**Kick-off: portable rail oxy-fuel cutting carriage**

Small fabrication shops, training schools and repair yards want straight cuts and weld bevels in plate too heavy to bring to a cutting table. We will sell them, from the catalogue, a motor carriage that carries one machine torch along a portable rail laid on the plate. Plan for 400 a year.

**Work**
- Mild steel, 6 to 80 mm thick; travel steady from 60 to 700 mm/min, both ways.
- At least 900 mm of cut on one rail length; lengths must join.
- Pull of 18 N along the rail, for trailing hoses.
- The operator must be able to roll the carriage back by hand, yet it must stay put when stopped.
- Free sideways play at the torch below 0.5 mm.

**Torch setting, by hand**
- Sideways 70 mm, height 50 mm, bevel 0 to 45 degrees.
- Once set, the bevel holds against 5 N m and the height against 30 N.

**Supplies**
- Customers have one oxygen hose (5 bar, G1/4 right-hand) and one propane hose (0.5 bar, G3/8 left-hand), to EN 560. Gas parts must bear 10 bar. Flashback protection to ISO 5175.
- 230 V socket, 25 W.

**Handling and surroundings**
- Carriage, torch and one rail length: 14 kg at most. The carrying point takes 400 N upward.
- It must not tip with the torch at full reach and the hoses dragging 10 N sideways where they are held up.
- It runs beside the cut, in radiant heat, spatter and dust. The nozzle reaches 300 °C.

**Making it**
We machine, cut and bend sheet, weld, braze and assemble in house. Regular suppliers cover castings, forgings, mouldings, extrusions, gears, springs, coatings and electronics.

The designer's answer:

## What the cut asks of the carriage

The pull is small and the speed very low, so grip and steadiness matter more than power. I allow 10 kg for the carriage with torch and 1.8 kg for the rail. X runs along the rail, Y across it, and heights count from the plate.

The load cases are 18 N of pull, 400 N on the handle, 5 N m on the bevel, 30 N on the height setting, 10 bar of gas, and 10 N sideways at the hose support.

## Choices that set the layout

| Question | Chosen | Rejected, and why |
|---|---|---|
| Grip | Four driven wheels: 98 N × 0.27 = 26 N | One driven axle carries about half the weight: 13 N, short of 18 N, and only 20 N with the groove's wedging |
| Guidance | Two 60° grooved wheels on a rib, two plain wheels on a flat track | Flanged wheels need side clearance; grooves on both sides fight over the track width |
| Holding and hand return | Worm gearmotor, with a gear that slides out of mesh | A back-drivable gearbox needs a brake to stay put |
| Bevel pivot | 33 mm above the nozzle tip at mid height | At 121 mm, tilting to 45° moves the tip 78 mm sideways and uses up the cross slide |
| Body | Sand casting | A welded sheet box needs thick bearing and slide seats welded in, which pull out of line |

## Rail and running gear

The rail is a 107 mm wide aluminium extrusion, 1,300 mm long. With a 206 mm wheelbase it gives a 1,006 mm run between its end stops and keeps the axles at least 43 mm from its ends. Two 5 mm pins join the next length.

Without a stop at each free end, the carriage could drive off with its torch lit. Each stop is held on the flat track by one M4 screw and comes off where a length is joined; the plain wheels are wider than the screw's hole and roll over it. The stop stands 18 mm high in their path. To climb it, a wheel with a quarter of the weight needs about 35 N from the other three, which give 33 N, as the 60° grooves double the grip of two of them; over a 9 mm stop, 16 N would do. This rests on the friction of 0.27 assumed for the pull, and better grip helps the wheel up: at 0.4 it needs 28 N and gets 49 N. Before release the post must therefore grow from 18 mm to at least 27 mm, level with the axle, where the wheel would need 24.5 / 0.4 = 61 N; this takes 3 mm off the run. Above a friction of 0.45 the wheel climbs even that; unless the measured grip stays below, the stop must catch the housing instead.

The plain wheels are 54 mm in diameter. The grooved wheels bear on their rib at a mean 54 mm too, so both ends of an axle roll alike. The 12 mm axles run in flanged sintered bushes and are shimmed to 0.1 mm of end play.

## From motor to rail

- **Speed:** the motor is held between 0.5 and 8 rpm. Through 38:64 teeth and 170 mm per wheel turn, that gives 50 to 800 mm/min.
- **Torque:** 18 N × 27 mm = 0.49 N m at the axle. The motor gives 2.9 N m at its 0.5 A limit, so about 4.7 N m at the axle after mesh loss. The wheels slip long before that. I choose this gearmotor for its slow output and self-holding worm, not its torque.
- **Second axle:** an 04C chain on 13-tooth sprockets, with an adjustable slipper for slack.
- **Release:** a lever slides the bronze gear 6.1 mm along a hexagon, clearing the 5 mm teeth by 1.1 mm. A spring returns it, and a tooth gap comes round every 2.7 mm of travel. Drawn back, the spring loads the lever with 8.3 N × 40 mm = 0.33 N m, which a ball plunger holds with up to 0.57 N m.

## Setting the torch

**Sideways.** A 20 mm steel bar with rack teeth slides 80 mm in an 80 mm long bore. A dog-point screw in a groove stops it turning and ends its travel; a wing screw locks it.

**Bevel.** An M10 nut clamps a 27 mm flange to the hanger. At friction 0.15 and a 9.9 mm mean radius, 5 N m needs 3.4 kN, or about 7 N m on the spanner. Stops stand at 0 and 50°.

**Height.** A 112 mm rack in a 26 mm guide gives 86 mm. Bevelled cuts need the lowest 36 mm, which lie below the plate when the torch is upright; 60 mm of travel would leave only 24 mm above it, and 86 mm leaves 50 mm. The thumb screw needs 30 / 0.15 = 200 N, about 0.16 N m on M4. With the torch bevelled and the slide fully in, it passes 8 mm in front of the wing screw. The torch must be raised before it is swung upright, because a tip set 10 mm above the plate at 45° would then lie 29 mm below its surface.

## Two hoses, three gas streams

Each supply passes a flashback arrestor and a stop valve on a brass distributor, then a thin hose and check valve to the torch. One oxygen hose feeds both preheat and cutting, so the flame must be trimmed with the cutting valve open.

Propane at 0.5 bar is drawn in by an injector with a 0.8 mm jet. The torch is brazed in two groups that screw together over O-rings, so the injector and its seals go in after brazing and come out for cleaning.

## Heat, mains and hoses

A 2 mm copper shield faces the cut, with 1.5 mm stainless behind a 3 mm air gap. It lifts 19 mm in slots. A mineral board lines the underside.

Apart from the sheathed cord, all mains parts sit in a console on the far side from the flame; the motor and speed board run on 24 V. The cord enters from above beside a post, whose ring carries the supply hoses 250 mm above the plate.

## How the pieces are made at 400 a year

| Pieces | Material | Process and what it asks |
|---|---|---|
| Rail | 6063-T6 | Extruded: constant section, drilled and tapped after sawing |
| Housing, handle | A356 | Sand-cast: 1.5° draft, stock on seats; bearing seats reamed in line |
| Shields | Copper; stainless 304 | Laser-cut flat |
| Brackets, tray, cover | Steel sheet | Laser-cut, square or single bends |
| Panel, heat barrier | Phenolic laminate | Routed; on the panel, a charred edge would track |
| Wheels | 11SMnPb30 | Turned, hexagon broached |
| Axles, sprockets, pinions, cross bar, spindle | C45 | Turned; teeth milled or hobbed |
| Drive gear | Phosphor bronze | Turned, broached, hobbed |
| Slide block, post block, rail stops | 6061-T6 | Milled |
| Distributor, valve block, holder, hanger | Brass C360 | Milled; drillings reachable from outside |
| Nipples, valve bodies, bonnets, glands, head | Brass C360 | Turned, with 0.1 mm braze gap where joined |
| Valve stems | Stainless 303 | Turned |
| Torch tubes, strap, flange | Brass C260 | Sawn tube; laser-cut plate |

The gearmotor, power supply, switches, chain, bushes, arrestors, check valves, hoses, nozzle and seals are bought.

## Building and servicing it

Bushes, handle and distributor go on the housing first, then lever, electrics and motor. Sprocket, gear and spring form a bench group; the axle is pushed through it from the side, and the wheels screw on outside. After the chain and panel, the bottom closes. Cross slide, torch, shield and hoses follow. Gas parts are degreased and assembled without oil. Wheels come off from outside, the plain ones once the shield is down; the bottom cover opens the drive.

## Check against the brief

| Target | Verdict |
|---|---|
| 400 a year | Met: the extrusion needs the largest run, and 400 rails are 720 kg, above the usual 500 kg minimum |
| 6 to 80 mm steel | To be tested, with a nozzle for each range; only the 60 to 100 mm one is drawn, and 80 mm at 45° is 113 mm of cut, which needs a larger one |
| Steady travel, 60 to 700 mm/min | Range met: 50 to 800; steadiness to be tested, above all at the slow end |
| 900 mm cut, joinable | Met: 1,006 mm between the end stops, pinned joints |
| 18 N pull | To be tested: 26 N on an assumed friction of 0.27 |
| Hand return, stays put | Met: the gear slides 1.1 mm clear; 18 N of pull puts 0.29 N m on the self-holding worm, rated 3.5 N m |
| Play below 0.5 mm | To be tested: axle end play gives about 0.2 mm at the torch, and the height lock must hold the rack firm in its short guide, where 0.1 mm of play would be 0.7 mm each way at the lowered tip. Its screw presses 4 mm above the guide's lower end, so at 200 N a 5 N push at the tip opens that play: before release the guide, rack and gas tubes must grow upward and the screw and pinion move up with them, as a guide reaching further down would cost height above the plate |
| 70 mm sideways | Met: 80 mm |
| 50 mm height | Met: with the torch upright, the top 50 mm of the rack's 86 mm lies above the plate |
| Bevel 0 to 45° | Met: at 45° the tip still comes down to 5 mm above the plate |
| 5 N m, 30 N holding | To be tested: both rest on assumed friction |
| Gas supplies, EN 560, ISO 5175 | Connections and arrestors met; injector suction to be tested |
| 10 bar | To be tested on every unit |
| 230 V, 25 W | Met: the motor takes 24 V × 0.5 A = 12 W, which leaves 13 W for losses |
| 14 kg | Met: 11.8 kg expected |
| 400 N at the handle | To be tested: 48 N m at its end puts 1.4 kN on the lower M6 screw, and the 6 mm wall under its head must bear that |
| 10 N sideways | To be tested: nearly 12 N estimated at full reach |
| Heat, spatter, 300 °C nozzle | To be tested, above all at the torch's O-rings; against dust, the two open vents on the torch side and the clutch lever's gate still need covers |

Tipping has the thinnest margin: a narrow, light carriage pays for it at full reach. The balance must be worked out again from weighed parts; under 10 N, the console side needs ballast. One height range serves upright and bevelled cuts, so part of it is lost below the plate when the torch is upright. Above 45° the tip no longer comes close to the plate; at 50° it stays 12 mm up. Switching off stops travel only; the gas is shut by hand.

design.py (build123d, millimetres) builds the pieces and their assembly, and ends with product, the parts list, where each made piece names the folder of its shop programs. Its other words: bodies: what moves as one, the first standing still; joins: how the copies of a body hold; joints: a tree, each at 0 in the pose drawn; stops: copies that meet at the end of a range; couples: gears, screws, belts and cables; followers: pushed along until they touch; springs: their two ends; cables: drawn only; order: each copy with the way it comes from, and how far; show: about six seconds of the product at work; planet: wheels on a carrier; in_place: wound, tied or threaded where it sits; yearly: how many are made in a year; spec: the ratings, loads, sizes and flows of such a product; drives: what moves each axis; tools: tool points with their payload. Part 1 of 4:

FILE: design.py
"""Portable oxy-fuel cutting carriage with one machine torch, on its rail.

Sizes are in the machine's frame: X runs along the rail, -Y is the torch side, Z is up.
The rail lies on the plate that is cut.
"""
from collections import namedtuple
from functools import cache
from math import acos, cos, dist, pi, radians, sin, tan

from build123d import *


# A hole: its mouth, the way it goes in, and its kind (through, blind, flat, ream, flat ream, tap, blind tap).
Bore = namedtuple("Bore", "at way d depth kind lead pitch cone", defaults=("through", 0, None, 90))
# One diameter of a turned piece: where it ends, and the chamfers at its start and end (a size, or radial and axial).
Land = namedtuple("Land", "d end first last", defaults=(0, 0))
Thread = namedtuple("Thread", "d pitch start end left", defaults=(False,))
# A union: its thread, the nut's flats, the nipple's collar, and the nose's tip, cone, flange and shank.
Gas = namedtuple("Gas", "name d pitch flats collar left tip mouth flange shank")

X, Y, Z = Vector(1, 0, 0), Vector(0, 1, 0), Vector(0, 0, 1)
LOW = (Align.CENTER, Align.CENTER, Align.MIN)
HIGH = (Align.CENTER, Align.CENTER, Align.MAX)
COARSE = {3: 0.5, 4: 0.7, 5: 0.8, 6: 1, 8: 1.25, 10: 1.5}
FIT = 0.03  # play of a shaft in its reamed hole
RUN = 0.05  # play of the ground axles, the cross bar and the offset pinion
PRESS, BOSS_PRESS = 0.03, 0.05  # interference of dowel pins, and of the turned pinion boss
BRAZE_GAP = 0.1
LEAD = 0.5  # lead-in chamfers
END_PLAY = 0.2
DRAFT = 1.5
MODULE, BACKLASH = 1, 0.08

# Rail
RAIL_START, RAIL_L, RAIL_Y, RAIL_WEB = -47, 1300, (-52, 55), 3
RIB_TOP, TRACK_W, RIB_W, RIBS = 8, 11, 9, (-17, 37)  # the flat track on the torch side, and two ribs
VEE_FLANK, VEE_CREST = 3, 1  # heights of the guide rib's bearing flanks and of its lead-in
RAIL_PIN, RAIL_PIN_L, RAIL_EYE, RAIL_EYE_IN = 5, 30, 8, 20  # pins that join the next length, and hanging eyes
END_STOP, END_STOP_POST, END_STOP_IN = (18, 8, 4), (8, 6, 18), 5  # the removable end stops' foot and post, and their screw's distance from the rail's end
TRACK_Y = RAIL_Y[0] + TRACK_W / 2
TRAVEL = (-83, 923)

# Chain between the axles: ISO 606 04C
CHAIN_PITCH, CHAIN_LINKS, CHAIN_Y, ROLLER_D, LINK_H = 6.35, 78, -27.5, 3.3, 6
SPROCKET_Z, SPROCKET_D, SPROCKET_T, SPROCKET_HUB, ROLLER_SEAT, SPROCKET_FLANK = 13, 29, 2.8, 18.5, 1.7, 30
CHAIN_R, SPROCKET_Y = CHAIN_PITCH / 2 / sin(pi / SPROCKET_Z), CHAIN_Y - SPROCKET_T / 2
WHEELBASE = CHAIN_PITCH * (CHAIN_LINKS - SPROCKET_Z) / 2
SLIPPER_X, SLIPPER_D, SLIPPER_L, SLIPPER_SLOT = 180, 12, 11, 12  # set down in its slot, it takes up the chain's slack

# Wheels and axles: the wheels run outside the closed housing, plain behind the shield and grooved on the far side
WHEEL_D, WHEEL_L, WHEEL_WEB, WHEEL_WELL, WHEEL_HEX = 54, 7, 4.5, 13, 8
VEE_D, VEE_L, VEE_ROOT, VEE_FLOOR, VEE_ANGLE = 62, 12, 48, 2, 60  # the groove finds its rib from 4 mm aside and sits on it without play
AXLE_D, DRIVE_X = 12, 80
FRONT_AXLE_X, AXLE_Z = DRIVE_X + WHEELBASE, RIB_TOP + WHEEL_D / 2
FLAT_Y, FLAT_W, FLAT_R = -21.2, 4.2, 5  # the sprocket's set screw stands in this flat
BUSH_D, BUSH_L, BUSH_FLANGE, BUSH_T, BUSH_Y = 18, 5, 24, 3, 41  # ISO 2795 flanged bush, r7 in an H7 seat
SHIM_T, AXLE_PLAY = 0.5, 0.1  # the shims behind the wheels are picked to leave this end play
WHEEL_Y = BUSH_Y + BUSH_T + SHIM_T + AXLE_PLAY / 2
VEE_Y = WHEEL_Y + VEE_L / 2
CROSS_PIN = 4

# Housing
RIM, TOP, DECK, WALL, HALF = 17, 113, 99, 6, 40  # heights of rim, roof and front deck; wall; half the width
REAR_X, REAR_LEAN, KNEE_Z, STEP_X, FRONT_X = 2, 14, 50, 206, 330  # the rear face leans from its knee upward
OUTER_R, INNER_R, FRONT_WALL, STOCK, PAD, PAD_DRAFT = 5, 3, 9, 2, 1, 20
CONSOLE_X, CONSOLE_Y, CONSOLE_TOP = (116, 250), 120, 84  # console for the controls and all mains parts, on the operator's side
INGATE_X, INGATE_Y, INGATE_Z = (171, 195), CONSOLE_Y + 3, 38  # pad where the casting's gate is cut off
SLOPE_X, SLOPE = 14, 25  # the underside rises toward the handle
VENTS, VENT_L, VENT_W, VENT_Z = (62, 144), 41, 4, 102
BOND_AT = (13, 103)  # outer bonding screw
LUGS, LUG_R, LUG_Z = [(183, -42.5), (32, 42.5), (114, 108), (252, 108)], 5, 34  # outer lugs for the cover's screws
COVER_SCREWS = [(32, -36), (328, 0), *LUGS]
WALL_RIB = (8, 38, -60, -30)  # takes a cover screw, the rear shield bolt and the bonding screw
EARTH_AT, EARTH_Z = (136, 97), 70  # earth stud
REAR_WAY = Vector(cos(radians(REAR_LEAN)), 0, -sin(radians(REAR_LEAN)))
REAR_FACE = Plane((REAR_X, 0, TOP), x_dir=Y, z_dir=-REAR_WAY)  # its y runs down the face

# Handle
HANDLE_END, HANDLE_W, HANDLE_UNDER, HOOK_Z, HOOK_W = -121, 28, 79, 68, 11
ROOT_W, ROOT_T, ROOT_DROP, ROOT_R, GRIP_R = 64, 7, 61, 16, 3  # the grip flares into its root
HANDLE_SCREWS = [(5, 14), (5, 28)]  # across and down the rear face; a straight driver passes the clutch lever's boss

# Heat shield
SHIELD_L, SHIELD_H, SHIELD_Y, SHIELD_Z, SHIELD_R = 340, 92, -60, 55, 6
SHIELD_T, LINER_T, AIR_GAP = 2, 1.5, 3
SHIELD_SCREWS = [(s * x, z) for s in (-1, 1) for x, z in ((161, 33), (50, 33), (150, -33), (50, -33))]
SLOT_X, SLOT_TOP, SLOT_L = 149, 26, 19
STANDOFF_D, STANDOFF_L = 12, -HALF - SHIELD_Y - SHIELD_T

# Bottom cover and insulating board
COVER_T, MAT_T, LIP_L = 1.5, 3, 34

# Drive
DRIVE_MODULE, GEAR_Z, PINION_Z, GEAR_Y, GEAR_W = 0.6, 64, 38, -17.5, 5
MESH = 2 * 360 / GEAR_Z  # the motor shaft lies this many degrees above the axle
CENTRES = DRIVE_MODULE * (GEAR_Z + PINION_Z) / 2
MOTOR_X, MOTOR_Z = DRIVE_X + CENTRES * cos(radians(MESH)), AXLE_Z + CENTRES * sin(radians(MESH))
MOTOR_Y, MOTOR_SHAFT, MOTOR_BOSS, PINION_HUB, PINION_L, PINION_SCREW_AT = 0, 8, 13, 18, 14, 9.5
MOTOR_HOLES = [(x, y) for x in (-35, 13) for y in (-15, 15)]
BRACKET_T, BRACKET_TOP, BRACKET_X, BRACKET_FOOT = 3, 72, (-18, 41), 28
BRACKET_BOSSES, BRACKET_SCREW_Y, BRACKET_PIN_Y = (-10, 24), -22, -12.5
BRACKET_PIN, BRACKET_PIN_L, BRACKET_PIN_IN = 4, 10, 6  # two dowels and the gearbox's boss fix the gears' centres
BRACKET_PIN_HOLE = 4.1  # its play takes up the scatter of the dowels' spacing

# Clutch: the gear slides out of mesh on the rear sprocket's hexagon, and drops in again every 2.7 mm of travel
GEAR_LAND, GEAR_LAND_D, GEAR_HUB, GEAR_L, SLEEVE_HEX = 0.5, 34, 21, 11.5, 15
SPRING_D, SPRING_WIRE, SPRING_FREE, SPRING_L, SPRING_COILS = 20, 1.2, 25, 18, 5  # 4.5 N engaged, 8.3 N drawn back
SPRING_Y, SPRING_SEAT_T = GEAR_Y + GEAR_L, 1
CLIP_Y, CLIP_T, CLIP_GROOVE = SPRING_Y + SPRING_L + SPRING_SEAT_T, 1, (14.3, 1.1)  # DIN 471, 15 x 1
LEVER_AT, LEVER_Z, LEVER_T, LEVER_W, LEVER_L, LEVER_SWING = (40, -10), 56, 4, 8, 80, 9
FINGER_D, FINGER_GAP, SHOULDER_D, SHOULDER_L = 4, 0.3, 8, 10
FINGER = (DRIVE_X - LEVER_AT[0], GEAR_Y - GEAR_LAND - FINGER_GAP - FINGER_D / 2 - LEVER_AT[1])
GEAR_SLIDE = 6.2
DETENT_R, DETENT_DEPTH, DETENT_ANGLE, DETENT_GAP = 39, 1.2, 120, 0.4  # holds 0.57 N m against the spring's 0.33; about 15 N at the grip
BALL_D, BALL_OUT = 4.5, 1.5
BALL_IN = BALL_OUT - DETENT_GAP - DETENT_DEPTH + BALL_D / 2 * (1 / sin(radians(DETENT_ANGLE / 2)) - 1)
DETENT_AT = (LEVER_AT[0], HALF + 0.5, LEVER_Z + LEVER_T / 2)
GATE_Y, GATE_DROP, GATE_H, GATE_R = (-22.7, -5.6), 56, 6.8, 1.6

# Electrics
PANEL_X, PANEL_Y, PANEL_L, PANEL_W, PANEL_T = sum(CONSOLE_X) / 2, 70, 120, 44, 2
PANEL_Z = CONSOLE_TOP + PAD
PANEL_SCREWS = [(x, y) for x in (-55, 55) for y in (-16, 16)]
WINDOW = (100, 26)
DIAL_AT, REVERSE_AT, MAINS_AT, FUSE_AT = -37, -9, 21, 40
ROCKER_CUT, CORNER_D, CORNER_IN = (19.4, 22), 2, 0.7  # the mains switch's cut-out, with relieved corners
DIAL_TICKS, DIAL_SWEEP, DIAL_R = 11, 300, (14, 17)
TRAY_T, TRAY_Y, TRAY_X, TRAY_Z, TRAY_NECK, TRAY_FOOT = 1.5, -21, (154, 270), (33, 89), (154, 194), 35.5
TRAY_TOP = TOP - WALL - PAD
BOARD_AT, BOARD_L, BOARD_W, BOARD_T, BOARD_LIFT = (232, 61), 72, 52, 1.6, 8
BOARD_HOLES = [(x, y) for x in (-31.5, 31.5) for y in (-21.5, 21.5)]
SOCKETS = {"supply": (28, 8, 2), "motor": (14, 8, 3), "panel": (15, 19, 7)}  # JST XH: x, y, poles; no plug fits another's socket
SUPPLY_AT, SUPPLY_HOLES = (202, 109.5, 46), (-27.5, 27.5)
HANG_L, HANG_FOOT, HANG_DROP, HANG_SCREWS, HANG_SCREW_Y = 68, 20, 12, (-24, 24), 99  # the supply's bracket
HANG_RISE = CONSOLE_TOP - WALL - PAD - SUPPLY_AT[2]

# Hose support and cord entry
BLOCK_X, BLOCK_W, BLOCK_H = (138, 200), 24, 13
BLOCK_Z = TOP + PAD
BLOCK_SCREWS = [(160, 7), (187, 7)]
POST_X, POST_D, POST_IN, RING_Z, RING_R, RING_ARC, POST_BEND, POST_TURN = 147, 6, 10, 250, 34, 320, 12, 60  # the ring carries the hoses
CORD_X, CORD_D, GUARD_H = 174, 7, 51

# Gas fittings: EN 560 unions with 60 degree cone seats
OXYGEN = Gas("G1/4", 13.16, 1.337, 17, 15, False, 6, 9, 11.2, 9.2)
FUEL = Gas("G3/8 left-hand", 16.66, 1.337, 19, 18, True, 8, 12, 14.5, 12.2)
SOCKET_D, SOCKET_L, TUBE_D, TUBE_WALL, TUBE_IN = 12, 4, 8, 1.5, 5
NIPPLE_L, NIPPLE_BORE = 18, 6
NIPPLE_COLLAR, NIPPLE_FLAT = 4.5, 1  # a second spanner holds the collar's flats while the union is tightened
ARRESTOR_RISE, FERRULE_AT, FERRULE_L = 60, 26, 22
CHECK_RISE = 6  # the hose ends at the torch hold non-return valves
THIN_HOSE, THICK_HOSE = 9, 16

# Distributor
WEDGE_X, WEDGE_W, WEDGE_H, WEDGE_CREST, WEDGE_SLOPE = (214, 274), 48, 24, 246, 30
BARRIER_X, BARRIER_T, BARRIER_W = (WEDGE_X[0], 292), 4, 64
WEDGE_Z = DECK + PAD + BARRIER_T
INLET_X, VALVE_X, PORT_Y, GALLERY_Z, GALLERY_L = 233, 257, 13, 9, 37  # one gallery for each gas
WEDGE_SCREWS = (240, 264)
INLET_WAY = Vector(-sin(radians(WEDGE_SLOPE)), 0, cos(radians(WEDGE_SLOPE)))
INLET_Z = WEDGE_H - (WEDGE_CREST - INLET_X) * tan(radians(WEDGE_SLOPE))
BODY_D, BODY_H, BODY_FLAT, BODY_AXIS, BODY_SPLAY = 22, 22, 9, 10, 35  # stop valves

# Needle valves, measured out from the face that they sit in
SEAT_D, SEAT_IN, CHAMBER_D, BONNET_D, BONNET_IN, BONNET_L = 3.5, 8, 8, 10, 4, 11
STEM_THREAD, STEM_PITCH, STEM_D, GLAND_BORE, GLAND_THREAD, GLAND_FLATS = 6, 0.75, 5, 7.5, 12, 15
O_RING_AT, HAND_PIN, HAND_PIN_AT, HAND_D, HAND_FLUTES, FLUTE_R, FLUTE_AT = 6, 2, 16.5, 22, 6, 3.5, 12.5
VALVE_LIFT, SEAT_RESERVE = 3, 1.5  # four turns from shut to open, drawn half open; the needle can follow a worn seat by two more
BONNET_FLOOR, GLAND_AT, GLAND_TOP = 1.5, 3.5, BONNET_L + 2
HAND_HUB, HAND_RIM = GLAND_TOP + SEAT_RESERVE, (18.5, 22)

# Cross slide
SLIDE_X, SLIDE_Z, SLIDE_SINK = (328, 375), (49, 93), 8
SLIDE_SCREWS = [(y, z) for y in (-20, 28) for z in (56, 86)]
BAR_X, BAR_Z, BAR_D, BAR_END, BAR_SPIGOT = 356, 71, 20, 100, 14
OFFSET = (-55, 25)
SMALL_Z, SMALL_SHIFT, JOURNAL, POCKET_D = 12, 0.3, 8, 16  # both hand pinions
SMALL_REACH = MODULE * (SMALL_Z / 2 + SMALL_SHIFT)
KNOB_X, KNOB_Y, KNOB_Z, BOSS_D = BAR_X - BAR_D / 2 + MODULE - SMALL_REACH, 15, 121, 24
BAR_GAPS = (-10, 20)  # counted from the gap at the pinion
GUIDE_W, GUIDE_DEPTH, GUIDE_L = 5.6, 3.5, 20  # a dog point in a groove underneath keeps the bar from turning
LOCK_Y, LOCK_L = 28, 12  # the wing screw stands on the front face, below the path of the torch's valves

# Bevel swivel
PIVOT_Y, PIVOT_Z, TILT, TILT_MOST = -81, 40, 48, 50
HANGER_W, HANGER_R, LUG_T, PIVOT_D, HANGER_PIN_Y = 28, 12, 13, 10, 8
STOP_R, STOP_PIN, STOP_PIN_L, STOP_OUT, STOP_DEPTH = 9.5, 4, 12, 3.5, 4
TICK_STEP, TICK_R, TICK_L, TICK_DEPTH = 5, 14, 3.5, 0.25  # bevel scale
SPINDLE_D, SPINDLE_FLANGE, SPINDLE_FLANGE_T = 16, 27, 11

# Torch and holder, in the torch's frame: z up the torch from the nozzle's tip
TORCH_X, PIVOT_OFF, PIVOT_S = 398, 27, 33
FEED = 43  # each way
RACK, RACK_AT, RACK_SCREW, RACK_GAPS = 10, (17, 14), (17, 13.5), (-16, 16)
HEAD_D, HEAD_S, STRAP_T, TUBE_Y = 22, (34, 74), 4, 6
HEAD_FLATS, HEAD_FLAT_S, HEAD_FLAT_L = 19, 57, 10  # a second spanner holds the head while the nozzle nut is tightened
SLIDER_L, SLIDER_Y, HOLDER_X, RACK_PLAY, LID_T = 26, 1, 7, 0.1, 4  # the rack's guide lies behind the torch
RACK_S = (HEAD_S[1] + STRAP_T, HEAD_S[1] + STRAP_T + SLIDER_L + 2 * FEED)
SLIDER_S = sum(RACK_S) / 2
FEED_Y, FEED_S = RACK_AT[1] + RACK / 2 - MODULE + SMALL_REACH, SLIDER_S + 3
LID_X = RACK_AT[0] + (RACK + RACK_PLAY) / 2
LINK_R = PIVOT_OFF - RACK_AT[1] - (RACK + RACK_PLAY) / 2
LID_SCREWS = [(5, 141), (PIVOT_OFF, 116)]
REBATE_W, REBATE_DEPTH, FEED_LOCK_S, FEED_LOCK_L = 4.5, 2.5, 125, 20  # the thumb screw bears on a plain strip beside the rack's teeth
REBATE_X, REBATE_Y = RACK_AT[0] - (RACK - REBATE_W) / 2, RACK_AT[1] + RACK / 2 - REBATE_DEPTH
VALVE_BLOCK, BLOCK_TURN = (34, 22, 40), -45
BLOCK_S = RACK_S[1] + STRAP_T
TUBE_UV = TUBE_Y * cos(radians(BLOCK_TURN))
INLET_U, FUEL_AT, PREHEAT_AT, CUT_AT, CUT_U, NECK_L = 11, 12, 21, 29, 8.5, 46
FLANGE_SCREWS, TUBE_SEAL = [(-11, -5), (11, 5)], (10.4, 2.2)  # the valve block lifts off the tubes to free the injector
TUBE_LEAD = (LEAD, 1.5)  # the tubes' tapered ends spread the O-rings that lie in the valve block
TUBE_SHORT = 0.3  # they end short of their sockets' floors, so that the block seats on the flange
NUT_THREAD, NUT_FLATS, NUT_S = 20, 22, (25, 44)

# Injector, ISO 5172: at 5 bar its jet passes 1.8 m3/h of oxygen and draws 0.5 m3/h of propane in at the neck.
# The throat gains 0.4 bar and the nozzle needs 0.2, so the fuel port is under suction
INJECTOR_Z, INJECTOR_NECK, INJECTOR_TAIL = (-6, 18), 4.2, 4.8
INJECTOR_D, INJECTOR_STEP = (6.5, 5.5), FUEL_AT + 2  # its seat is stepped, so that the upper O-ring passes the fuel port untouched
JET_D, THROAT_D, SUCTION_D, DIFFUSER = 0.8, 2.2, 1.8, ((2.7, 7), (3.2, 3.5))
INJECTOR_SEALS, SEAL_D, SEAL_W = (FUEL_AT - 3.75, FUEL_AT + 3.75), (5, 4), 1.5


def leaning(drop):
    """How far a drafted wall moves out over that drop."""
    return drop * tan(radians(DRAFT))


def polar(r, angle):
    return r * cos(radians(angle)), r * sin(radians(angle))


def vee_half(d):
    """Half the width of the guide wheel's groove at that diameter."""
    return VEE_FLOOR / 2 + (d - VEE_ROOT) / 2 * tan(radians(VEE_ANGLE / 2))


def pitch_of(bore):
    return bore.pitch or COARSE[bore.d]


def tap_drill(bore):
    return round(bore.d - pitch_of(bore), 1)


def profile(start, *lands):
    """The (diameter, z) corners of a turned outside."""
    points = []
    for d, end, first, last in (Land(*land) for land in lands):
        (r0, z0), (r1, z1) = (c if isinstance(c, tuple) else (c, c) for c in (first, last))
        for point in ((d - 2 * r0, start), (d, start + z0), (d, end - z1), (d - 2 * r1, end)):
            if not points or dist(point, points[-1]) > 0.001:
                points.append(point)
        start = end
    return points


def axial(z, way, *sizes, **more):
    """A hole on the axis of a turned piece."""
    return Bore((0, 0, z), way * Z, *sizes, **more)


def valve_port(at, way, reach):
    """Socket for the bonnet, chamber, and the seat hole that the needle shuts."""
    return [Bore(at, way, BONNET_D, BONNET_IN, "flat", 0.3), Bore(at, way, CHAMBER_D, SEAT_IN, "flat"), Bore(at, way, SEAT_D, reach, "blind")]


# Turned pieces: outsides, threads and holes
WHEEL = profile(0, (WHEEL_D, WHEEL_L, LEAD, LEAD))
GUIDE_WHEEL = profile(0, (VEE_D, VEE_L, 0.3, 0.3))
VEE = [(d, VEE_L / 2 + s * vee_half(d)) for s, d in ((-1, VEE_D), (-1, VEE_ROOT), (1, VEE_ROOT), (1, VEE_D))]
WHEEL_BORES, GUIDE_WHEEL_BORES = ([axial(width, -1, WHEEL_WELL, width - WHEEL_WEB, "flat"), axial(width, -1, WHEEL_HEX - 0.1, width)] for width in (WHEEL_L, VEE_L))
AXLE_END, AXLE_TIP = WHEEL_Y + WHEEL_WEB - 0.3, 9
AXLE = profile(-AXLE_END, (AXLE_TIP, -WHEEL_Y, 0.8), (AXLE_D - RUN, WHEEL_Y, 0.3, 0.3), (AXLE_TIP, AXLE_END, 0, 0.8))
AXLE_BORES = [axial(s * AXLE_END, -s, 4, 10, "blind tap", 0.3) for s in (-1, 1)]
GEAR = profile(-GEAR_LAND, (GEAR_LAND_D, 0), (DRIVE_MODULE * (GEAR_Z + 2), GEAR_W, LEAD), (GEAR_HUB, GEAR_L, 0, 0.3))
GEAR_BORES = [axial(GEAR_L, -1, SLEEVE_HEX - 0.5, GEAR_L + GEAR_LAND)]
PINION = profile(0, (DRIVE_MODULE * (PINION_Z + 2), GEAR_W, 0, LEAD), (PINION_HUB, PINION_L, 0, 0.3))
PINION_BORES = [axial(PINION_L, -1, MOTOR_SHAFT, PINION_L, "ream", 0.3), Bore((PINION_HUB / 2, 0, PINION_SCREW_AT), -X, 4, 6, "tap")]
SPROCKET_L, SLEEVE_AT, SLEEVE_L = (y - SPROCKET_Y for y in (GEAR_Y - GEAR_LAND, SPRING_Y + GEAR_SLIDE + 1, CLIP_Y + CLIP_T + 2))
SPROCKET_LANDS = ((SPROCKET_D, SPROCKET_T, (1.5, LEAD), (1.5, LEAD)), (SPROCKET_HUB, SPROCKET_L, 0, 0.3))
CLIP_END = CLIP_Y + CLIP_T - SPROCKET_Y
FRONT_SPROCKET = profile(0, *SPROCKET_LANDS)
DRIVE_SPROCKET = profile(0, *SPROCKET_LANDS, (17, SLEEVE_AT, 0, 0.8), (SLEEVE_HEX - 0.1, CLIP_END - CLIP_GROOVE[1]), (CLIP_GROOVE[0], CLIP_END),
                         (SLEEVE_HEX - 0.1, SLEEVE_L, 0, 0.3))
FRONT_SPROCKET_BORES, DRIVE_SPROCKET_BORES = ([axial(length, -1, AXLE_D, length, "ream", 0.3), Bore((0, SPROCKET_HUB / 2, FLAT_Y - SPROCKET_Y), -Y, 4, 4, "tap")]
                                              for length in (SPROCKET_L, SLEEVE_L))
SLIPPER = profile(0, (SLIPPER_D, SLIPPER_L, 0.3, 0.3))
SLIPPER_BORES = [axial(SLIPPER_L, -1, 4, SLIPPER_L, "tap", 0.3)]
STANDOFF = profile(0, (STANDOFF_D, STANDOFF_L, 0.3, 0.3))
STANDOFF_BORES = [axial(STANDOFF_L, -1, 6.6, STANDOFF_L, lead=0.3)]
BAR_TIP = PIVOT_Y - HANGER_W / 2 + END_PLAY
CROSS_BAR = profile(BAR_TIP, (BAR_SPIGOT - FIT, PIVOT_Y + HANGER_W / 2, LEAD), (BAR_D - RUN, BAR_END, 0.3, 1))
CROSS_BAR_BORES = [axial(BAR_TIP, 1, 6, 12, "blind tap", 0.3), Bore((BAR_SPIGOT / 2, 0, PIVOT_Y + HANGER_PIN_Y), -X, CROSS_PIN, BAR_SPIGOT)]
SMALL_TIP = 2 * (SMALL_REACH + MODULE)
OFFSET_FACE, FEED_FACE, KNOB_PIN, KNOB_PIN_AT, KNOB_IN = 7.5, 4.85, 3, 5, 11
WAVE_T = 0.5  # a wave washer under the feed knob keeps the unlocked torch from running down
OFFSET_KNOB_AT, FEED_KNOB_AT = KNOB_Z - BAR_Z, LID_X + LID_T + WAVE_T - RACK_AT[0]
OFFSET_PINION = profile(-19, (JOURNAL - RUN, -OFFSET_FACE, LEAD), (SMALL_TIP, OFFSET_FACE), (JOURNAL - RUN, OFFSET_KNOB_AT + KNOB_IN, 0, LEAD))
FEED_PINION = profile(-9, (JOURNAL - FIT, -FEED_FACE, LEAD), (SMALL_TIP, FEED_FACE), (JOURNAL - FIT, FEED_KNOB_AT + KNOB_IN, 0, LEAD))
OFFSET_PINION_BORES = [Bore((JOURNAL / 2, 0, OFFSET_KNOB_AT + KNOB_PIN_AT), -X, KNOB_PIN, JOURNAL)]
FEED_PINION_BORES = [Bore((JOURNAL / 2, 0, FEED_KNOB_AT + KNOB_PIN_AT), -X, KNOB_PIN, JOURNAL)]
BOSS_IN, BOSS_H = SLIDE_Z[1] - BAR_Z - OFFSET_FACE - END_PLAY, KNOB_Z - SLIDE_Z[1] - 0.5
BOSS = profile(-BOSS_IN, (POCKET_D + BOSS_PRESS, 0, LEAD), (BOSS_D, BOSS_H, 0.3, 2))  # pressed into the slide block
BOSS_BORES = [axial(-BOSS_IN, 1, JOURNAL, BOSS_IN + BOSS_H, "ream", LEAD)]
SPINDLE_L = TORCH_X + HOLDER_X - BAR_X - HANGER_R
HOLDER_T = LID_X - HOLDER_X
SPINDLE = profile(-26, (PIVOT_D, -LUG_T, 1), (PIVOT_D - FIT, 0), (SPINDLE_FLANGE, SPINDLE_FLANGE_T, 0, LEAD),
                  (SPINDLE_D, SPINDLE_L, 0, 0.3), (PIVOT_D - FIT, SPINDLE_L + 15, 0, LEAD))
SPINDLE_THREADS = [Thread(PIVOT_D, COARSE[PIVOT_D], -26, -LUG_T)]
SPINDLE_BORES = [Bore((0, -STOP_R, 0), Z, STOP_PIN - PRESS, STOP_PIN_L - STOP_OUT + 0.3, "flat ream"),
                 Bore((0, PIVOT_D / 2, SPINDLE_L + HOLDER_T / 2), -Y, CROSS_PIN, PIVOT_D)]
SPIGOT = (SOCKET_D - BRAZE_GAP, 0, 0.3)
NIPPLES = {gas: profile(-SOCKET_L, SPIGOT, (gas.collar, NIPPLE_COLLAR, 0.3), (round(gas.d - 2, 1), 7), (gas.d, NIPPLE_L, 0, 1)) for gas in (OXYGEN, FUEL)}
NIPPLE_THREADS = {gas: [Thread(gas.d, gas.pitch, NIPPLE_L, 7, gas.left)] for gas in (OXYGEN, FUEL)}
NIPPLE_BORES = {gas: [axial(NIPPLE_L, -1, NIPPLE_BORE, NIPPLE_L + SOCKET_L, lead=(gas.mouth - NIPPLE_BORE) / 2, cone=60),
                      axial(-SOCKET_L, 1, TUBE_D + BRAZE_GAP, TUBE_IN, "flat")] for gas in (OXYGEN, FUEL)}
VALVE_BODY = profile(-SOCKET_L, SPIGOT, (BODY_D, BODY_H, LEAD, 1))
VALVE_BODY_BORES = [axial(BODY_H, -1, SOCKET_D, SOCKET_L, "flat", 0.3), *valve_port((0, -BODY_FLAT, BODY_AXIS), Y, 12),
                    Bore((0, 2.5, -SOCKET_L), Z, 4, SOCKET_L + BODY_AXIS + 1, "blind"), Bore((0, -3, BODY_H - SOCKET_L), -Z, SEAT_D, 6)]
BONNET = profile(-BONNET_IN, (BONNET_D - BRAZE_GAP, 0, 0.3), (GLAND_THREAD, BONNET_L - 3, 0, 0.7), (10.6, BONNET_L, 0, 0.3))
BONNET_THREADS = [Thread(GLAND_THREAD, 1, BONNET_L - 3, 1.5)]
BONNET_BORES = [axial(BONNET_L, -1, GLAND_BORE, BONNET_L - BONNET_FLOOR, "flat ream", 0.4, cone=60),
                axial(BONNET_FLOOR, -1, STEM_THREAD, BONNET_FLOOR + BONNET_IN, "tap", pitch=STEM_PITCH)]
STEM_COLLAR = BONNET_FLOOR + 0.5 + SEAT_RESERVE
STEM = profile(-SEAT_IN - 1, (STEM_D, -5.5, (1.33, 2.3)), (STEM_THREAD, 1.5, LEAD), (4.8, STEM_COLLAR), (GLAND_BORE - 0.1, O_RING_AT - 1),
               (STEM_D, O_RING_AT + 1), (GLAND_BORE - 0.1, BONNET_L - VALVE_LIFT), (STEM_D - FIT, HAND_RIM[1], 0, 0.3))
STEM_THREADS = [Thread(STEM_THREAD, STEM_PITCH, -5.5, 1.5)]
STEM_BORES = [Bore((STEM_D / 2, 0, HAND_PIN_AT), -X, HAND_PIN, STEM_D)]
GLAND_HEX = GLAND_TOP - 6
GLAND = profile(GLAND_AT, (GLAND_FLATS, GLAND_HEX), (17, GLAND_TOP, 0, (1, 0.6)))
GLAND_BORES = [axial(GLAND_AT, 1, GLAND_THREAD - 1, BONNET_L - GLAND_AT, "flat"), axial(GLAND_AT, 1, STEM_D + 0.2, GLAND_TOP - GLAND_AT),
               axial(GLAND_AT, 1, GLAND_THREAD, 4.9, "thread", pitch=1)]
INJECTOR = profile(INJECTOR_Z[0], (INJECTOR_TAIL, TUBE_IN, 0.3),
                   (INJECTOR_D[0] - RUN, INJECTOR_SEALS[0] - SEAL_W / 2), (SEAL_D[0], INJECTOR_SEALS[0] + SEAL_W / 2), (INJECTOR_D[0] - RUN, FUEL_AT - 2),
                   (INJECTOR_NECK, INJECTOR_STEP),
                   (INJECTOR_D[1] - RUN, INJECTOR_SEALS[1] - SEAL_W / 2), (SEAL_D[1], INJECTOR_SEALS[1] + SEAL_W / 2), (INJECTOR_D[1] - RUN, INJECTOR_Z[1], 0, 0.3))
INJECTOR_BORES = [axial(INJECTOR_Z[1], -1, 2.5, 2, "blind"), axial(INJECTOR_Z[1] - 2, -1, JET_D, 3),
                  axial(INJECTOR_Z[0], 1, THROAT_D, FUEL_AT + 1 - INJECTOR_Z[0], "blind"), *(axial(INJECTOR_Z[0], 1, d, depth, "blind") for d, depth in DIFFUSER),
                  Bore((0, INJECTOR_NECK / 2, FUEL_AT), -Y, SUCTION_D, INJECTOR_NECK)]
HAND_WHEEL = profile(HAND_HUB, (10, HAND_RIM[0], 0.3), (HAND_D, HAND_RIM[1], 0.8, 0.8))
HAND_WHEEL_BORES = [axial(HAND_RIM[1], -1, STEM_D, HAND_RIM[1] - HAND_HUB, "ream", 1), Bore((5, 0, HAND_PIN_AT), -X, HAND_PIN, 10)]
HEAD = profile(HEAD_S[0], (17.8, HEAD_S[0] + 2, 0.3), (NUT_THREAD, 45, 1.1), (17.8, 48.2), (HEAD_D, HEAD_S[1], 0, 0.3))
HEAD_THREADS = [Thread(NUT_THREAD, 1.5, HEAD_S[0] + 2, 45)]
JET_SLANT = 13  # the cutting oxygen passage runs from its tube to the middle seat
HEAD_BORES = [axial(HEAD_S[0], 1, 14, 4, "flat", 1), axial(HEAD_S[0] + 4, 1, 4, 7, "blind", 1),
              *(Bore((0, s * TUBE_Y, HEAD_S[1]), -Z, TUBE_D + BRAZE_GAP, TUBE_IN, "flat") for s in (-1, 1)),
              Bore((0, 5.2, HEAD_S[1] - TUBE_IN), -Z, 3.2, 31),
              Bore((0, -TUBE_Y, HEAD_S[1] - TUBE_IN + 0.5), Vector(0, sin(radians(JET_SLANT)), -cos(radians(JET_SLANT))), 3.2, 27, "blind")]
GAS_TUBE_L = BLOCK_S - HEAD_S[1] + 2 * TUBE_IN - TUBE_SHORT
GAS_TUBE = profile(0, (TUBE_D, GAS_TUBE_L, 0.3, TUBE_LEAD))
NUT_HEX = 31
NOZZLE_NUT = profile(NUT_S[0], (24.5, NUT_S[1], 1, LEAD))
NOZZLE_NUT_BORES = [axial(NUT_S[1], -1, NUT_THREAD - 1.5, 13, "flat", 0.7), axial(NUT_S[1], -1, 13.5, NUT_S[1] - NUT_S[0]),
                    axial(NUT_S[1], -1, NUT_THREAD, 10.5, "thread", pitch=1.5)]

# Holes of the cast, milled and sawn pieces
RAIL_BORES = [*(Bore((x, 0, RAIL_WEB), -Z, RAIL_EYE, RAIL_WEB) for x in (RAIL_EYE_IN, RAIL_L - RAIL_EYE_IN)),
              *(Bore((0, y, RIB_TOP / 2), X, RAIL_PIN + 0.1, RAIL_PIN_L / 2 + 2, "blind", 0.3) for y in RIBS),
              *(Bore((RAIL_L, y, RIB_TOP / 2), -X, RAIL_PIN, RAIL_PIN_L / 2, "blind", 0.3) for y in RIBS),
              *(Bore((x, TRACK_Y, RIB_TOP), -Z, 4, RIB_TOP, "tap") for x in (END_STOP_IN, RAIL_L - END_STOP_IN))]
BUSH_SEATS = [(x, s) for x in (DRIVE_X, FRONT_AXLE_X) for s in (-1, 1)]
LEVER_BOSS_Z, SHOULDER_Z = LEVER_Z + LEVER_T + END_PLAY, LEVER_Z + SHOULDER_L
SHIELD_BOLTS = [(SHIELD_L / 2 + s * SLOT_X, SHIELD_Z + SLOT_TOP) for s in (-1, 1)]
HOUSING_BORES = [
    *(Bore((x, s * (BUSH_Y + 2), AXLE_Z), -s * Y, BUSH_FLANGE + 1, 2, "flat") for x, s in BUSH_SEATS),
    *(Bore((x, s * BUSH_Y, AXLE_Z), -s * Y, BUSH_D, WALL + 1, "ream", LEAD) for x, s in BUSH_SEATS),
    Bore(Vector(DETENT_AT) + 2 * Y, -Y, 20, 2, "flat"), Bore(DETENT_AT, -Y, 8, WALL, "tap", 0.3),
    *(Bore((x, -HALF - 2, z), Y, STANDOFF_D + 2, 2, "flat") for x, z in SHIELD_BOLTS),
    *(Bore((x, -HALF, z), Y, 6, 10.5, "blind tap", 0.3) for x, z in SHIELD_BOLTS),
    Bore((BOND_AT[0], -HALF - 2, BOND_AT[1]), Y, 11, 2.5, "flat"),
    Bore((BOND_AT[0], 0.5 - HALF, BOND_AT[1]), Y, 5, 7, "blind tap"),
    *(Bore((x, y, RIM), Z, 4, 9, "blind tap", 0.3) for x, y in COVER_SCREWS),
    *(Bore((PANEL_X + x, PANEL_Y + y, PANEL_Z), -Z, 4, WALL + PAD, "tap", 0.3) for x, y in PANEL_SCREWS),
    *(Bore((SUPPLY_AT[0] + x, HANG_SCREW_Y, CONSOLE_TOP), -Z, 11, 1, "flat") for x in HANG_SCREWS),
    *(Bore((SUPPLY_AT[0] + x, HANG_SCREW_Y, CONSOLE_TOP - 1), -Z, 5.5, WALL) for x in HANG_SCREWS),
    *(Bore((MOTOR_X + x, BRACKET_SCREW_Y, BRACKET_TOP), Z, 5, 11, "blind tap", 0.3) for x in BRACKET_BOSSES),
    *(Bore((MOTOR_X + x, BRACKET_PIN_Y, BRACKET_TOP), Z, BRACKET_PIN - PRESS, BRACKET_PIN_IN + 1, "flat ream") for x in BRACKET_BOSSES),
    *(Bore((x, y, BLOCK_Z), -Z, 5.5, WALL + 2 * PAD) for x, y in BLOCK_SCREWS),
    Bore((CORD_X, 0, BLOCK_Z), -Z, 10, WALL + 2 * PAD, lead=LEAD),
    *(Bore((x, 0, DECK + PAD), -Z, 5.5, WALL + PAD) for x in WEDGE_SCREWS),
    *(Bore((x, 0, DECK - WALL), Z, 12, 1, "flat") for x in WEDGE_SCREWS),
    Bore((*LEVER_AT, LEVER_BOSS_Z), Z, SHOULDER_D + 0.1, SHOULDER_Z - LEVER_BOSS_Z, "flat"), Bore((*LEVER_AT, SHOULDER_Z), Z, 6, 13, "blind tap"),
    Bore((*EARTH_AT, EARTH_Z), Z, 4, 8, "blind tap"),
    *(Bore((SLIDE_X[0], y, z), -X, 5, 14, "tap") for y, z in SLIDE_SCREWS),
    *(Bore(REAR_FACE.from_local_coords(at), REAR_WAY, 6.6, WALL) for at in HANDLE_SCREWS)]
HANDLE_BORES = [Bore(REAR_FACE.from_local_coords(at), -REAR_WAY, 6, 16, "blind tap", 0.3) for at in HANDLE_SCREWS]
POST_BLOCK_BORES = [Bore((POST_X, 0, BLOCK_H), -Z, POST_D + 0.1, POST_IN, "flat", 0.3), Bore((CORD_X, 0, BLOCK_H), -Z, 12, BLOCK_H, "tap", 0.3, 1.5),
                    *(Bore((x, y, 0), Z, 5, 8, "blind tap", 0.3) for x, y in BLOCK_SCREWS), Bore((POST_X, -BLOCK_W / 2, 7), Y, 4, 10, "tap")]
WEDGE_BORES = [bore for y in (-PORT_Y, PORT_Y) for bore in (
    Bore((WEDGE_X[1], y, GALLERY_Z), -X, 7, GALLERY_L - 2, "blind"), Bore((WEDGE_X[1], y, GALLERY_Z), -X, 8, 10, "thread", pitch=1),
    Bore((VALVE_X, y, WEDGE_H), -Z, SOCKET_D, SOCKET_L, "flat", 0.3), Bore((VALVE_X, y, WEDGE_H), -Z, 8, WEDGE_H - GALLERY_Z, "blind"),
    Bore((INLET_X, y, INLET_Z), -INLET_WAY, SOCKET_D, SOCKET_L, "flat", 0.3), Bore((INLET_X, y, INLET_Z), -INLET_WAY, NIPPLE_BORE, 11, "blind"))]
WEDGE_BORES += [Bore((x, 0, 0), Z, 5, 12, "blind tap", 0.3) for x in WEDGE_SCREWS]
POCKET_DEPTH = SLIDE_Z[1] - BAR_Z + OFFSET_FACE + END_PLAY
SLIDE_BORES = [Bore((BAR_X, -HALF, BAR_Z), Y, BAR_D, 2 * HALF, "ream", LEAD),
               Bore((KNOB_X, KNOB_Y, SLIDE_Z[1]), -Z, POCKET_D, POCKET_DEPTH, "flat ream", LEAD),
               Bore((KNOB_X, KNOB_Y, SLIDE_Z[1]), -Z, JOURNAL, SLIDE_Z[1] - SLIDE_Z[0], "ream"),
               Bore((SLIDE_X[1], LOCK_Y, BAR_Z), -X, 6, 10, "tap", 0.3), Bore((BAR_X, 0, SLIDE_Z[0]), Z, 8, 13, "tap", 0.3),
               *(Bore((SLIDE_X[1], y, z), -X, d, depth, kind) for y, z in SLIDE_SCREWS
                 for d, depth, kind in ((10, SLIDE_SINK, "flat"), (5.8, SLIDE_X[1] - SLIDE_X[0], "through")))]
DROP = BAR_Z - PIVOT_Z
HANGER_BORES = [Bore((0, HANGER_W / 2, DROP), -Y, BAR_SPIGOT, HANGER_W, "ream", LEAD), Bore((HANGER_R, 0, 0), -X, PIVOT_D, LUG_T, "ream", 0.3),
                Bore((HANGER_R, HANGER_PIN_Y, DROP), -X, CROSS_PIN, 2 * HANGER_R)]
# The holder and its lid are drawn flat: x across the torch, y up it, z along the rail.
HOLDER_BORES = [Bore((PIVOT_OFF, PIVOT_S, HOLDER_T), -Z, PIVOT_D, HOLDER_T, "ream", 0.3),
                Bore((FEED_Y, FEED_S, HOLDER_T - RACK - RACK_PLAY), -Z, JOURNAL, HOLDER_T - RACK - RACK_PLAY, "ream", 0.3),
                *(Bore((x, y, HOLDER_T), -Z, 4, 8, "blind tap", 0.3) for x, y in LID_SCREWS),
                Bore((PIVOT_OFF, PIVOT_S - LINK_R, HOLDER_T / 2), Y, CROSS_PIN, 21, "blind"),
                Bore((PIVOT_OFF + LINK_R, FEED_LOCK_S, REBATE_X - HOLDER_X), -X, 4, 2 * LINK_R, "tap", 0.3)]
LID_BORES = [Bore((FEED_Y, FEED_S, LID_T), -Z, JOURNAL, LID_T, "ream"), *(Bore((x, y, LID_T), -Z, 4.2, LID_T) for x, y in LID_SCREWS)]
STRAP_BORES = [Bore((0, s * TUBE_Y, STRAP_T), -Z, TUBE_D + BRAZE_GAP, STRAP_T) for s in (-1, 1)]
FLANGE_BORES = [*STRAP_BORES, *(Bore(Vector(u, v, STRAP_T).rotate(Axis.Z, BLOCK_TURN), -Z, 4.5, STRAP_T) for u, v in FLANGE_SCREWS)]
RACK_BORES = [Bore((*RACK_SCREW, s), way * Z, 4, 8, "blind tap") for s, way in zip(RACK_S, (1, -1))]
# Valve block: fuel enters at -x and reaches the injector's neck; oxygen enters at +x and reaches its jet, and the cutting oxygen tube.
VALVE_PORTS = {"fuel valve": ((-VALVE_BLOCK[0] / 2, TUBE_UV, FUEL_AT), X, 12), "preheat valve": ((VALVE_BLOCK[0] / 2, TUBE_UV, PREHEAT_AT), -X, 22),
               "cutting valve": ((CUT_U, -VALVE_BLOCK[1] / 2, CUT_AT), Y, 17)}
VALVE_BLOCK_BORES = [
    *(bore for port in VALVE_PORTS.values() for bore in valve_port(*port)),
    *(Bore((s * INLET_U, TUBE_UV, VALVE_BLOCK[2]), -Z, TUBE_D + BRAZE_GAP, TUBE_IN, "flat", 0.3) for s in (-1, 1)),
    Bore((INLET_U, TUBE_UV, VALVE_BLOCK[2]), -Z, 6, 12.5, "blind"),
    *(Bore((s * INLET_U, TUBE_UV, VALVE_BLOCK[2]), -Z, SEAT_D, VALVE_BLOCK[2] - z - 3) for s, z in ((-1, FUEL_AT), (1, PREHEAT_AT))),
    *(Bore((s * TUBE_UV, -s * TUBE_UV, 0), Z, *sizes) for s in (-1, 1) for sizes in ((*TUBE_SEAL, "flat", 0.3), (TUBE_D + BRAZE_GAP, TUBE_IN, "flat"))),
    *(Bore((-TUBE_UV, TUBE_UV, z0), Z, d, z1 - z0, "flat ream", 0.35)
      for d, z0, z1 in zip(INJECTOR_D, (TUBE_IN, INJECTOR_STEP), (INJECTOR_STEP, INJECTOR_Z[1] + END_PLAY))),
    Bore((-TUBE_UV, TUBE_UV, 0), Z, 3, PREHEAT_AT, "blind"), Bore((TUBE_UV, -TUBE_UV, 0), Z, 4, CUT_AT - 1, "blind"),
    *(Bore((u, v, 0), Z, 4, 7.5, "blind tap", 0.3) for u, v in FLANGE_SCREWS)]


# Shared features

def place(origin, z_dir=Z, x_dir=None):
    return Location(Plane(origin, x_dir=x_dir or (Y if abs(Vector(z_dir).X) > 0.01 else X), z_dir=z_dir))


def lathe_section(points):
    """The half section under a list of (diameter, z)."""
    corners = [(0, points[0][1]), *((d / 2, z) for d, z in points if d), (0, points[-1][1])]
    return Face(Wire.make_polygon([(r, 0, z) for r, z in corners]))


def bore_section(bore):
    d, depth, kind = bore.d, bore.depth, bore.kind
    mouth = [(d + 2 * bore.lead, 0), (d, bore.lead / tan(radians(bore.cone / 2)))] if bore.lead else [(d, 0)]
    if kind == "blind tap":
        floor = depth + 2 * pitch_of(bore)
        return [*mouth, (d, depth), (tap_drill(bore), depth), (tap_drill(bore), floor), (0, floor + 0.3 * tap_drill(bore))]
    if kind == "blind":
        return [*mouth, (d, depth), (0, depth + 0.3 * d)]
    return [*mouth, (d, depth + 0.3 * (kind in ("through", "ream", "tap")))]


def drill(bores):
    """Cuts the listed holes in the part that is being built."""
    for bore in bores:
        revolve(place(bore.at, bore.way) * lathe_section(bore_section(bore)), Axis(bore.at, bore.way), mode=Mode.SUBTRACT)


def outline(*corners):
    """A flat face through corners (x, y) or (x, y, radius)."""
    face = Face(Wire.make_polygon([c[:2] for c in corners]))
    for x, y, radius in (c for c in corners if len(c) == 3):
        face = face.fillet_2d(radius, [face.vertices().sort_by_distance((x, y, 0))[0]])
    return face if face.normal_at().Z > 0 else -face


def window(x, y, length, width, radius):
    return outline(*((x + i * length / 2, y + j * width / 2, radius) for i, j in ((-1, -1), (1, -1), (1, 1), (-1, 1))))


def frustum(x0, x1, y0, y1, z0, z1, angle=DRAFT):
    """A block that has the given plan at z0 and widens by its draft toward z1."""
    grow = abs(z1 - z0) * tan(radians(angle))
    return Solid.make_loft([Wire.make_polygon([(x0 - g, y0 - g, z), (x1 + g, y0 - g, z), (x1 + g, y1 + g, z), (x0 - g, y1 + g, z)])
                            for z, g in ((z0, 0), (z1, grow))], ruled=True)


def hexagon(flats, z):
    return Face(Wire.make_polygon([(*polar(flats / 2 / cos(pi / 6), 60 * k), z) for k in range(6)]))


def cut_hexagon(flats, z0, z1):
    with BuildPart() as waste:
        with Locations((0, 0, z0)):
            Cylinder(flats, z1 - z0, align=LOW)
        extrude(hexagon(flats, z0), z1 - z0, Z, mode=Mode.SUBTRACT)
    add(waste.part, mode=Mode.SUBTRACT)


def gear_face(teeth, module=MODULE, shift=0):
    """Involute teeth, 20 degrees, with one tooth on +X."""
    pitch, pressure = module * teeth / 2, radians(20)
    base, root, tip = pitch * cos(pressure), pitch + module * (shift - 1.25), pitch + module * (shift + 1)
    half = (module * (pi / 2 + 2 * shift * tan(pressure)) - BACKLASH) / (2 * pitch) + tan(pressure) - pressure
    foot = max(base, root)

    def flank(r, side, k):
        roll = acos(min(base / r, 1))
        return Vector(*polar(r, 360 * k / teeth + side * (half - tan(roll) + roll) * 180 / pi))

    edges = []
    for k in range(teeth):
        for side in (-1, 1):
            edges.append(Edge.make_three_point_arc(*(flank(r, side, k) for r in (foot, (foot + tip) / 2, tip))))
            if root < foot:
                edges.append(Edge.make_line(flank(root, side, k), flank(foot, side, k)))
        edges.append(Edge.make_three_point_arc(flank(tip, -1, k), flank(tip, 0, k), flank(tip, 1, k)))
        edges.append(Edge.make_three_point_arc(flank(root, 1, k), flank(root, 0, k + 0.5), flank(root, -1, k + 1)))
    return Face(Wire(edges))


def rack_gaps(gaps):
    """Tooth gaps of a rack along x whose pitch line is y = 0 and whose teeth point to +y."""
    half = [(pi * MODULE / 4 + BACKLASH / 2 + y * tan(radians(20)), y) for y in (-1.25 * MODULE, 1.2 * MODULE)]
    return [outline(*((k * pi * MODULE + x, y) for x, y in (*half, *((-x, y) for x, y in half[::-1])))) for k in range(gaps[0], gaps[1] + 1)]


def bent_section(corner, first, second, thickness):
    """The section of a sheet bent square, at an inner radius of one thickness; first and second are its signed outer legs."""
    x, y = corner
    tx, ty = thickness * first / abs(first), thickness * second / abs(second)
    return outline((x, y, 2 * thickness), (x + first, y), (x + first, y + ty), (x + tx, y + ty, thickness), (x + tx, y + second), (x, y + second))


# Rail

def rib_corners(y, side):
    """A rib's corners from right to left; side lists (half width, z) from its foot up."""
    return [(y + s * half, z) for s in (1, -1) for half, z in side[::s]]


VEE_FOOT, VEE_TOP = (vee_half(WHEEL_D + s * VEE_FLANK) for s in (1, -1))
VEE_SIDE = [(VEE_FOOT, RAIL_WEB), (VEE_FOOT, RIB_TOP - VEE_FLANK / 2), (VEE_TOP, RIB_TOP + VEE_FLANK / 2), (VEE_TOP - VEE_CREST, RIB_TOP + VEE_FLANK / 2 + VEE_CREST)]
RIB_SIDE = [(RIB_W / 2 + 1, RAIL_WEB), (RIB_W / 2, RAIL_WEB + 1), (RIB_W / 2, RIB_TOP - 1), (RIB_W / 2 - 1, RIB_TOP)]
TRACK = [(TRACK_W + 1, RAIL_WEB), (TRACK_W, RAIL_WEB + 1), (TRACK_W, RIB_TOP - LEAD), (TRACK_W - LEAD, RIB_TOP), (LEAD, RIB_TOP), (0, RIB_TOP - LEAD), (0, LEAD), (LEAD, 0)]
RAIL_SECTION = [(RAIL_Y[1] - LEAD, 0), (RAIL_Y[1], LEAD), (RAIL_Y[1], RAIL_WEB - LEAD), *rib_corners(VEE_Y, VEE_SIDE),
                *(corner for y in RIBS[::-1] for corner in rib_corners(y, RIB_SIDE)), *((RAIL_Y[0] + y, z) for y, z in TRACK)]


def make_rail():
    with BuildPart() as rail:
        extrude(Plane.YZ * outline(*RAIL_SECTION), RAIL_L, X)
        drill(RAIL_BORES)
    return rail.part


def make_rail_stop():
    """From the rail's end along +x, with its foot on z = 0."""
    with BuildPart() as stop:
        Box(*END_STOP, align=(Align.MIN, Align.CENTER, Align.MIN))
        with Locations((END_STOP[0], 0, 0)):
            Box(*END_STOP_POST, align=(Align.MAX, Align.CENTER, Align.MIN))
        drill([Bore((END_STOP_IN, 0, END_STOP[2]), -Z, 4.5, END_STOP[2])])
    return stop.part


# Housing and what closes it

TOP_PADS = [(*BLOCK_X, -BLOCK_W / 2, BLOCK_W / 2, TOP), (*BARRIER_X, -BARRIER_W / 2, BARRIER_W / 2, DECK),
            (PANEL_X - PANEL_L / 2, PANEL_X + PANEL_L / 2, PANEL_Y - PANEL_W / 2, PANEL_Y + PANEL_W / 2, CONSOLE_TOP)]
ROOF_PADS = [(*TRAY_NECK, TRAY_Y + 2, TRAY_Y + TRAY_FOOT, TOP - WALL),
             (SUPPLY_AT[0] - HANG_L / 2, SUPPLY_AT[0] + HANG_L / 2, HANG_SCREW_Y - 9, HANG_SCREW_Y + 9, CONSOLE_TOP - WALL)]
ROOF_BOSSES = [(*LEVER_AT, LEVER_BOSS_Z, 16, TOP - WALL), (*EARTH_AT, EARTH_Z, 12, CONSOLE_TOP - WALL),
               *((MOTOR_X + x, (BRACKET_SCREW_Y + BRACKET_PIN_Y) / 2, BRACKET_TOP, 19, TOP - WALL) for x in BRACKET_BOSSES)]
REAR_CAST = REAR_X - (TOP - KNEE_Z) * tan(radians(REAR_LEAN))


@cache
def housing_skin():
    """The outside as cast, with stock on its seats."""
    with BuildPart() as skin:
        add(frustum(REAR_CAST + leaning(TOP - KNEE_Z), FRONT_X, -HALF, HALF, TOP, RIM))
        split(bisect_by=REAR_FACE.offset(STOCK), keep=Keep.BOTTOM)
        add(frustum(STEP_X, 2 * FRONT_X, -2 * HALF, 2 * HALF, DECK, TOP + 1), mode=Mode.SUBTRACT)
        add(frustum(*CONSOLE_X, 0, CONSOLE_Y, CONSOLE_TOP, RIM))
        fillet([edge for edge in skin.edges() if edge.center().Z > RIM + 1], OUTER_R)
        add(frustum(*INGATE_X, CONSOLE_Y - 2, INGATE_Y + STOCK - 0.5, INGATE_Z, RIM))
        with Locations(*[(x, y, RIM) for x, y in LUGS]):
            Cone(LUG_R, LUG_R - leaning(LUG_Z - RIM), LUG_Z - RIM, align=LOW)
        for *plan, z in TOP_PADS:
            add(frustum(*plan, z + PAD + STOCK, z, PAD_DRAFT))
    return skin.part

@cache
def housing_room():
    """What the core leaves hollow."""
    inner, floor = HALF - WALL + leaning(WALL), RIM - 1
    with BuildPart() as room:
        add(frustum(REAR_CAST + leaning(TOP - KNEE_Z) + WALL, FRONT_X - FRONT_WALL, -inner, inner, TOP - WALL, floor))
        split(bisect_by=REAR_FACE.offset(-WALL), keep=Keep.BOTTOM)
        add(frustum(STEP_X - WALL, 2 * FRONT_X, -2 * HALF, 2 * HALF, DECK - WALL, TOP), mode=Mode.SUBTRACT)
        add(frustum(CONSOLE_X[0] + WALL, CONSOLE_X[1] - WALL, 0, CONSOLE_Y - WALL, CONSOLE_TOP - WALL, floor))
        add(frustum(SLIDE_X[0] - 12, 2 * FRONT_X, -2 * HALF, 2 * HALF, SLIDE_Z[0] + 1, TOP), mode=Mode.SUBTRACT)  # metal behind the slide block
        add(frustum(*WALL_RIB, floor - 1, TOP), mode=Mode.SUBTRACT)
        fillet([edge for edge in room.edges() if edge.center().Z > RIM], INNER_R)
        for *plan, z in ROOF_PADS:
            add(frustum(*plan, z - PAD - STOCK, z, PAD_DRAFT), mode=Mode.SUBTRACT)
        for x, y, z, d, roof in ROOF_BOSSES:
            neck = d + 2 * leaning(roof - z)
            boss = lathe_section([(d, z - STOCK), (neck, roof - INNER_R), (neck + 2 * INNER_R, roof)])
            revolve(Pos(x, y) * boss, Axis((x, y, 0), Z), mode=Mode.SUBTRACT)
    return room.part


def panel_window():
    return Pos(0, 0, PANEL_Z) * window(PANEL_X, PANEL_Y, *WINDOW, 6)


def vent_faces():
    with BuildSketch(Plane.XZ.offset(HALF + 2)) as vents:
        with Locations(*[(x, VENT_Z) for x in VENTS]):
            SlotOverall(VENT_L, VENT_W)
    return vents.sketch.faces()


def gate_face():
    """Its ends stop the clutch lever, and its edges bear a push from above or below."""
    return REAR_FACE * window(sum(GATE_Y) / 2, GATE_DROP, GATE_Y[1] - GATE_Y[0], GATE_H, GATE_R)


def make_housing():
    with BuildPart() as housing:
        add(housing_skin())
        add(housing_room(), mode=Mode.SUBTRACT)
        for pads, way in ((TOP_PADS, 1), (ROOF_PADS, -1)):
            for x0, x1, y0, y1, z in pads:
                with Locations(((x0 + x1) / 2, (y0 + y1) / 2, z + way * (PAD + STOCK))):
                    Box(x1 - x0 + 3, y1 - y0 + 3, 2 * STOCK, mode=Mode.SUBTRACT)
        for x, y, z, d, _ in ROOF_BOSSES:
            with Locations((x, y, z)):
                Cylinder(d / 2 + 1, 2 * STOCK, align=HIGH, mode=Mode.SUBTRACT)
        split(bisect_by=Plane.XZ.offset(-INGATE_Y))
        split(bisect_by=REAR_FACE, keep=Keep.BOTTOM)
        split(bisect_by=Plane((SLOPE_X, 0, RIM), z_dir=(sin(radians(SLOPE)), 0, cos(radians(SLOPE)))))
        with Locations((SLIDE_X[0], 0, SLIDE_Z[0])):  # ledge that locates the slide block
            Box(10, 3 * HALF, TOP, align=(Align.MIN, Align.CENTER, Align.MIN), mode=Mode.SUBTRACT)
        extrude(panel_window(), -WALL - 2 * PAD, mode=Mode.SUBTRACT)
        extrude(vent_faces(), -WALL - 3, mode=Mode.SUBTRACT)
        extrude(gate_face(), -WALL - 3, mode=Mode.SUBTRACT)
        drill(HOUSING_BORES)
    return housing.part


HANDLE_REACH = (REAR_X - HANDLE_END) * cos(radians(REAR_LEAN))
NOTCH_Y, NOTCH_DROP, NOTCH_DEPTH = (GATE_Y[0] - 3, GATE_Y[1] + 3), GATE_DROP - 8, 14


@cache
def handle_casting():
    """Parted on its middle plane; the root has stock for its seat."""
    def root(out, z):
        return REAR_X - out / cos(radians(REAR_LEAN)) - (TOP - z) * tan(radians(REAR_LEAN)), z

    def side(y):
        g, foot = leaning(y), TOP - ROOT_DROP * cos(radians(REAR_LEAN))
        corners = [(*root(g - STOCK, TOP - g),), (*root(HANDLE_REACH - g, TOP - g), 6), (*root(HANDLE_REACH - g, HOOK_Z + g), 4.2),
                   (*root(HANDLE_REACH - HOOK_W + g, HOOK_Z + g), 4.2), (*root(HANDLE_REACH - HOOK_W - 3 + g, HANDLE_UNDER + g), 6),
                   (*root(ROOT_T + 5 - g, HANDLE_UNDER + g), 10), (*root(ROOT_T - g, foot + g), 4.2), root(g - STOCK, foot + g)]
        return Plane.XZ.offset(y) * outline(*corners)

    flare = outline((HANDLE_W / 2, 2 * HANDLE_REACH), (HANDLE_W / 2, 4, ROOT_R), (ROOT_W / 2 + 1, 3), (ROOT_W / 2 + 1, 2 * HANDLE_REACH))
    down = REAR_FACE.y_dir
    with BuildPart() as casting:
        loft([side(0), side(ROOT_W / 2)], ruled=True)
        extrude(Plane(REAR_FACE.origin, x_dir=-Y, z_dir=down) * flare, 2 * ROOT_DROP, both=True, mode=Mode.SUBTRACT)
        flank = [edge for face in casting.faces() if face.geom_type != GeomType.BSPLINE and -ROOT_W / 2 + 0.1 < face.center().Y < -1 for edge in face.edges()]
        fillet([edge for edge in flank if flank.count(edge) == 1 and edge.center().Y > 0.1 - ROOT_W / 2], GRIP_R)
        mirror(about=Plane.XZ)
    return casting.part


def notch_face():
    """Room for the clutch lever."""
    return REAR_FACE * window(sum(NOTCH_Y) / 2, NOTCH_DROP + 10, NOTCH_Y[1] - NOTCH_Y[0], 20, 3.5)


def make_handle():
    with BuildPart() as handle:
        add(handle_casting())
        split(bisect_by=REAR_FACE)
        extrude(notch_face(), NOTCH_DEPTH, mode=Mode.SUBTRACT)
        drill(HANDLE_BORES)
    return handle.part
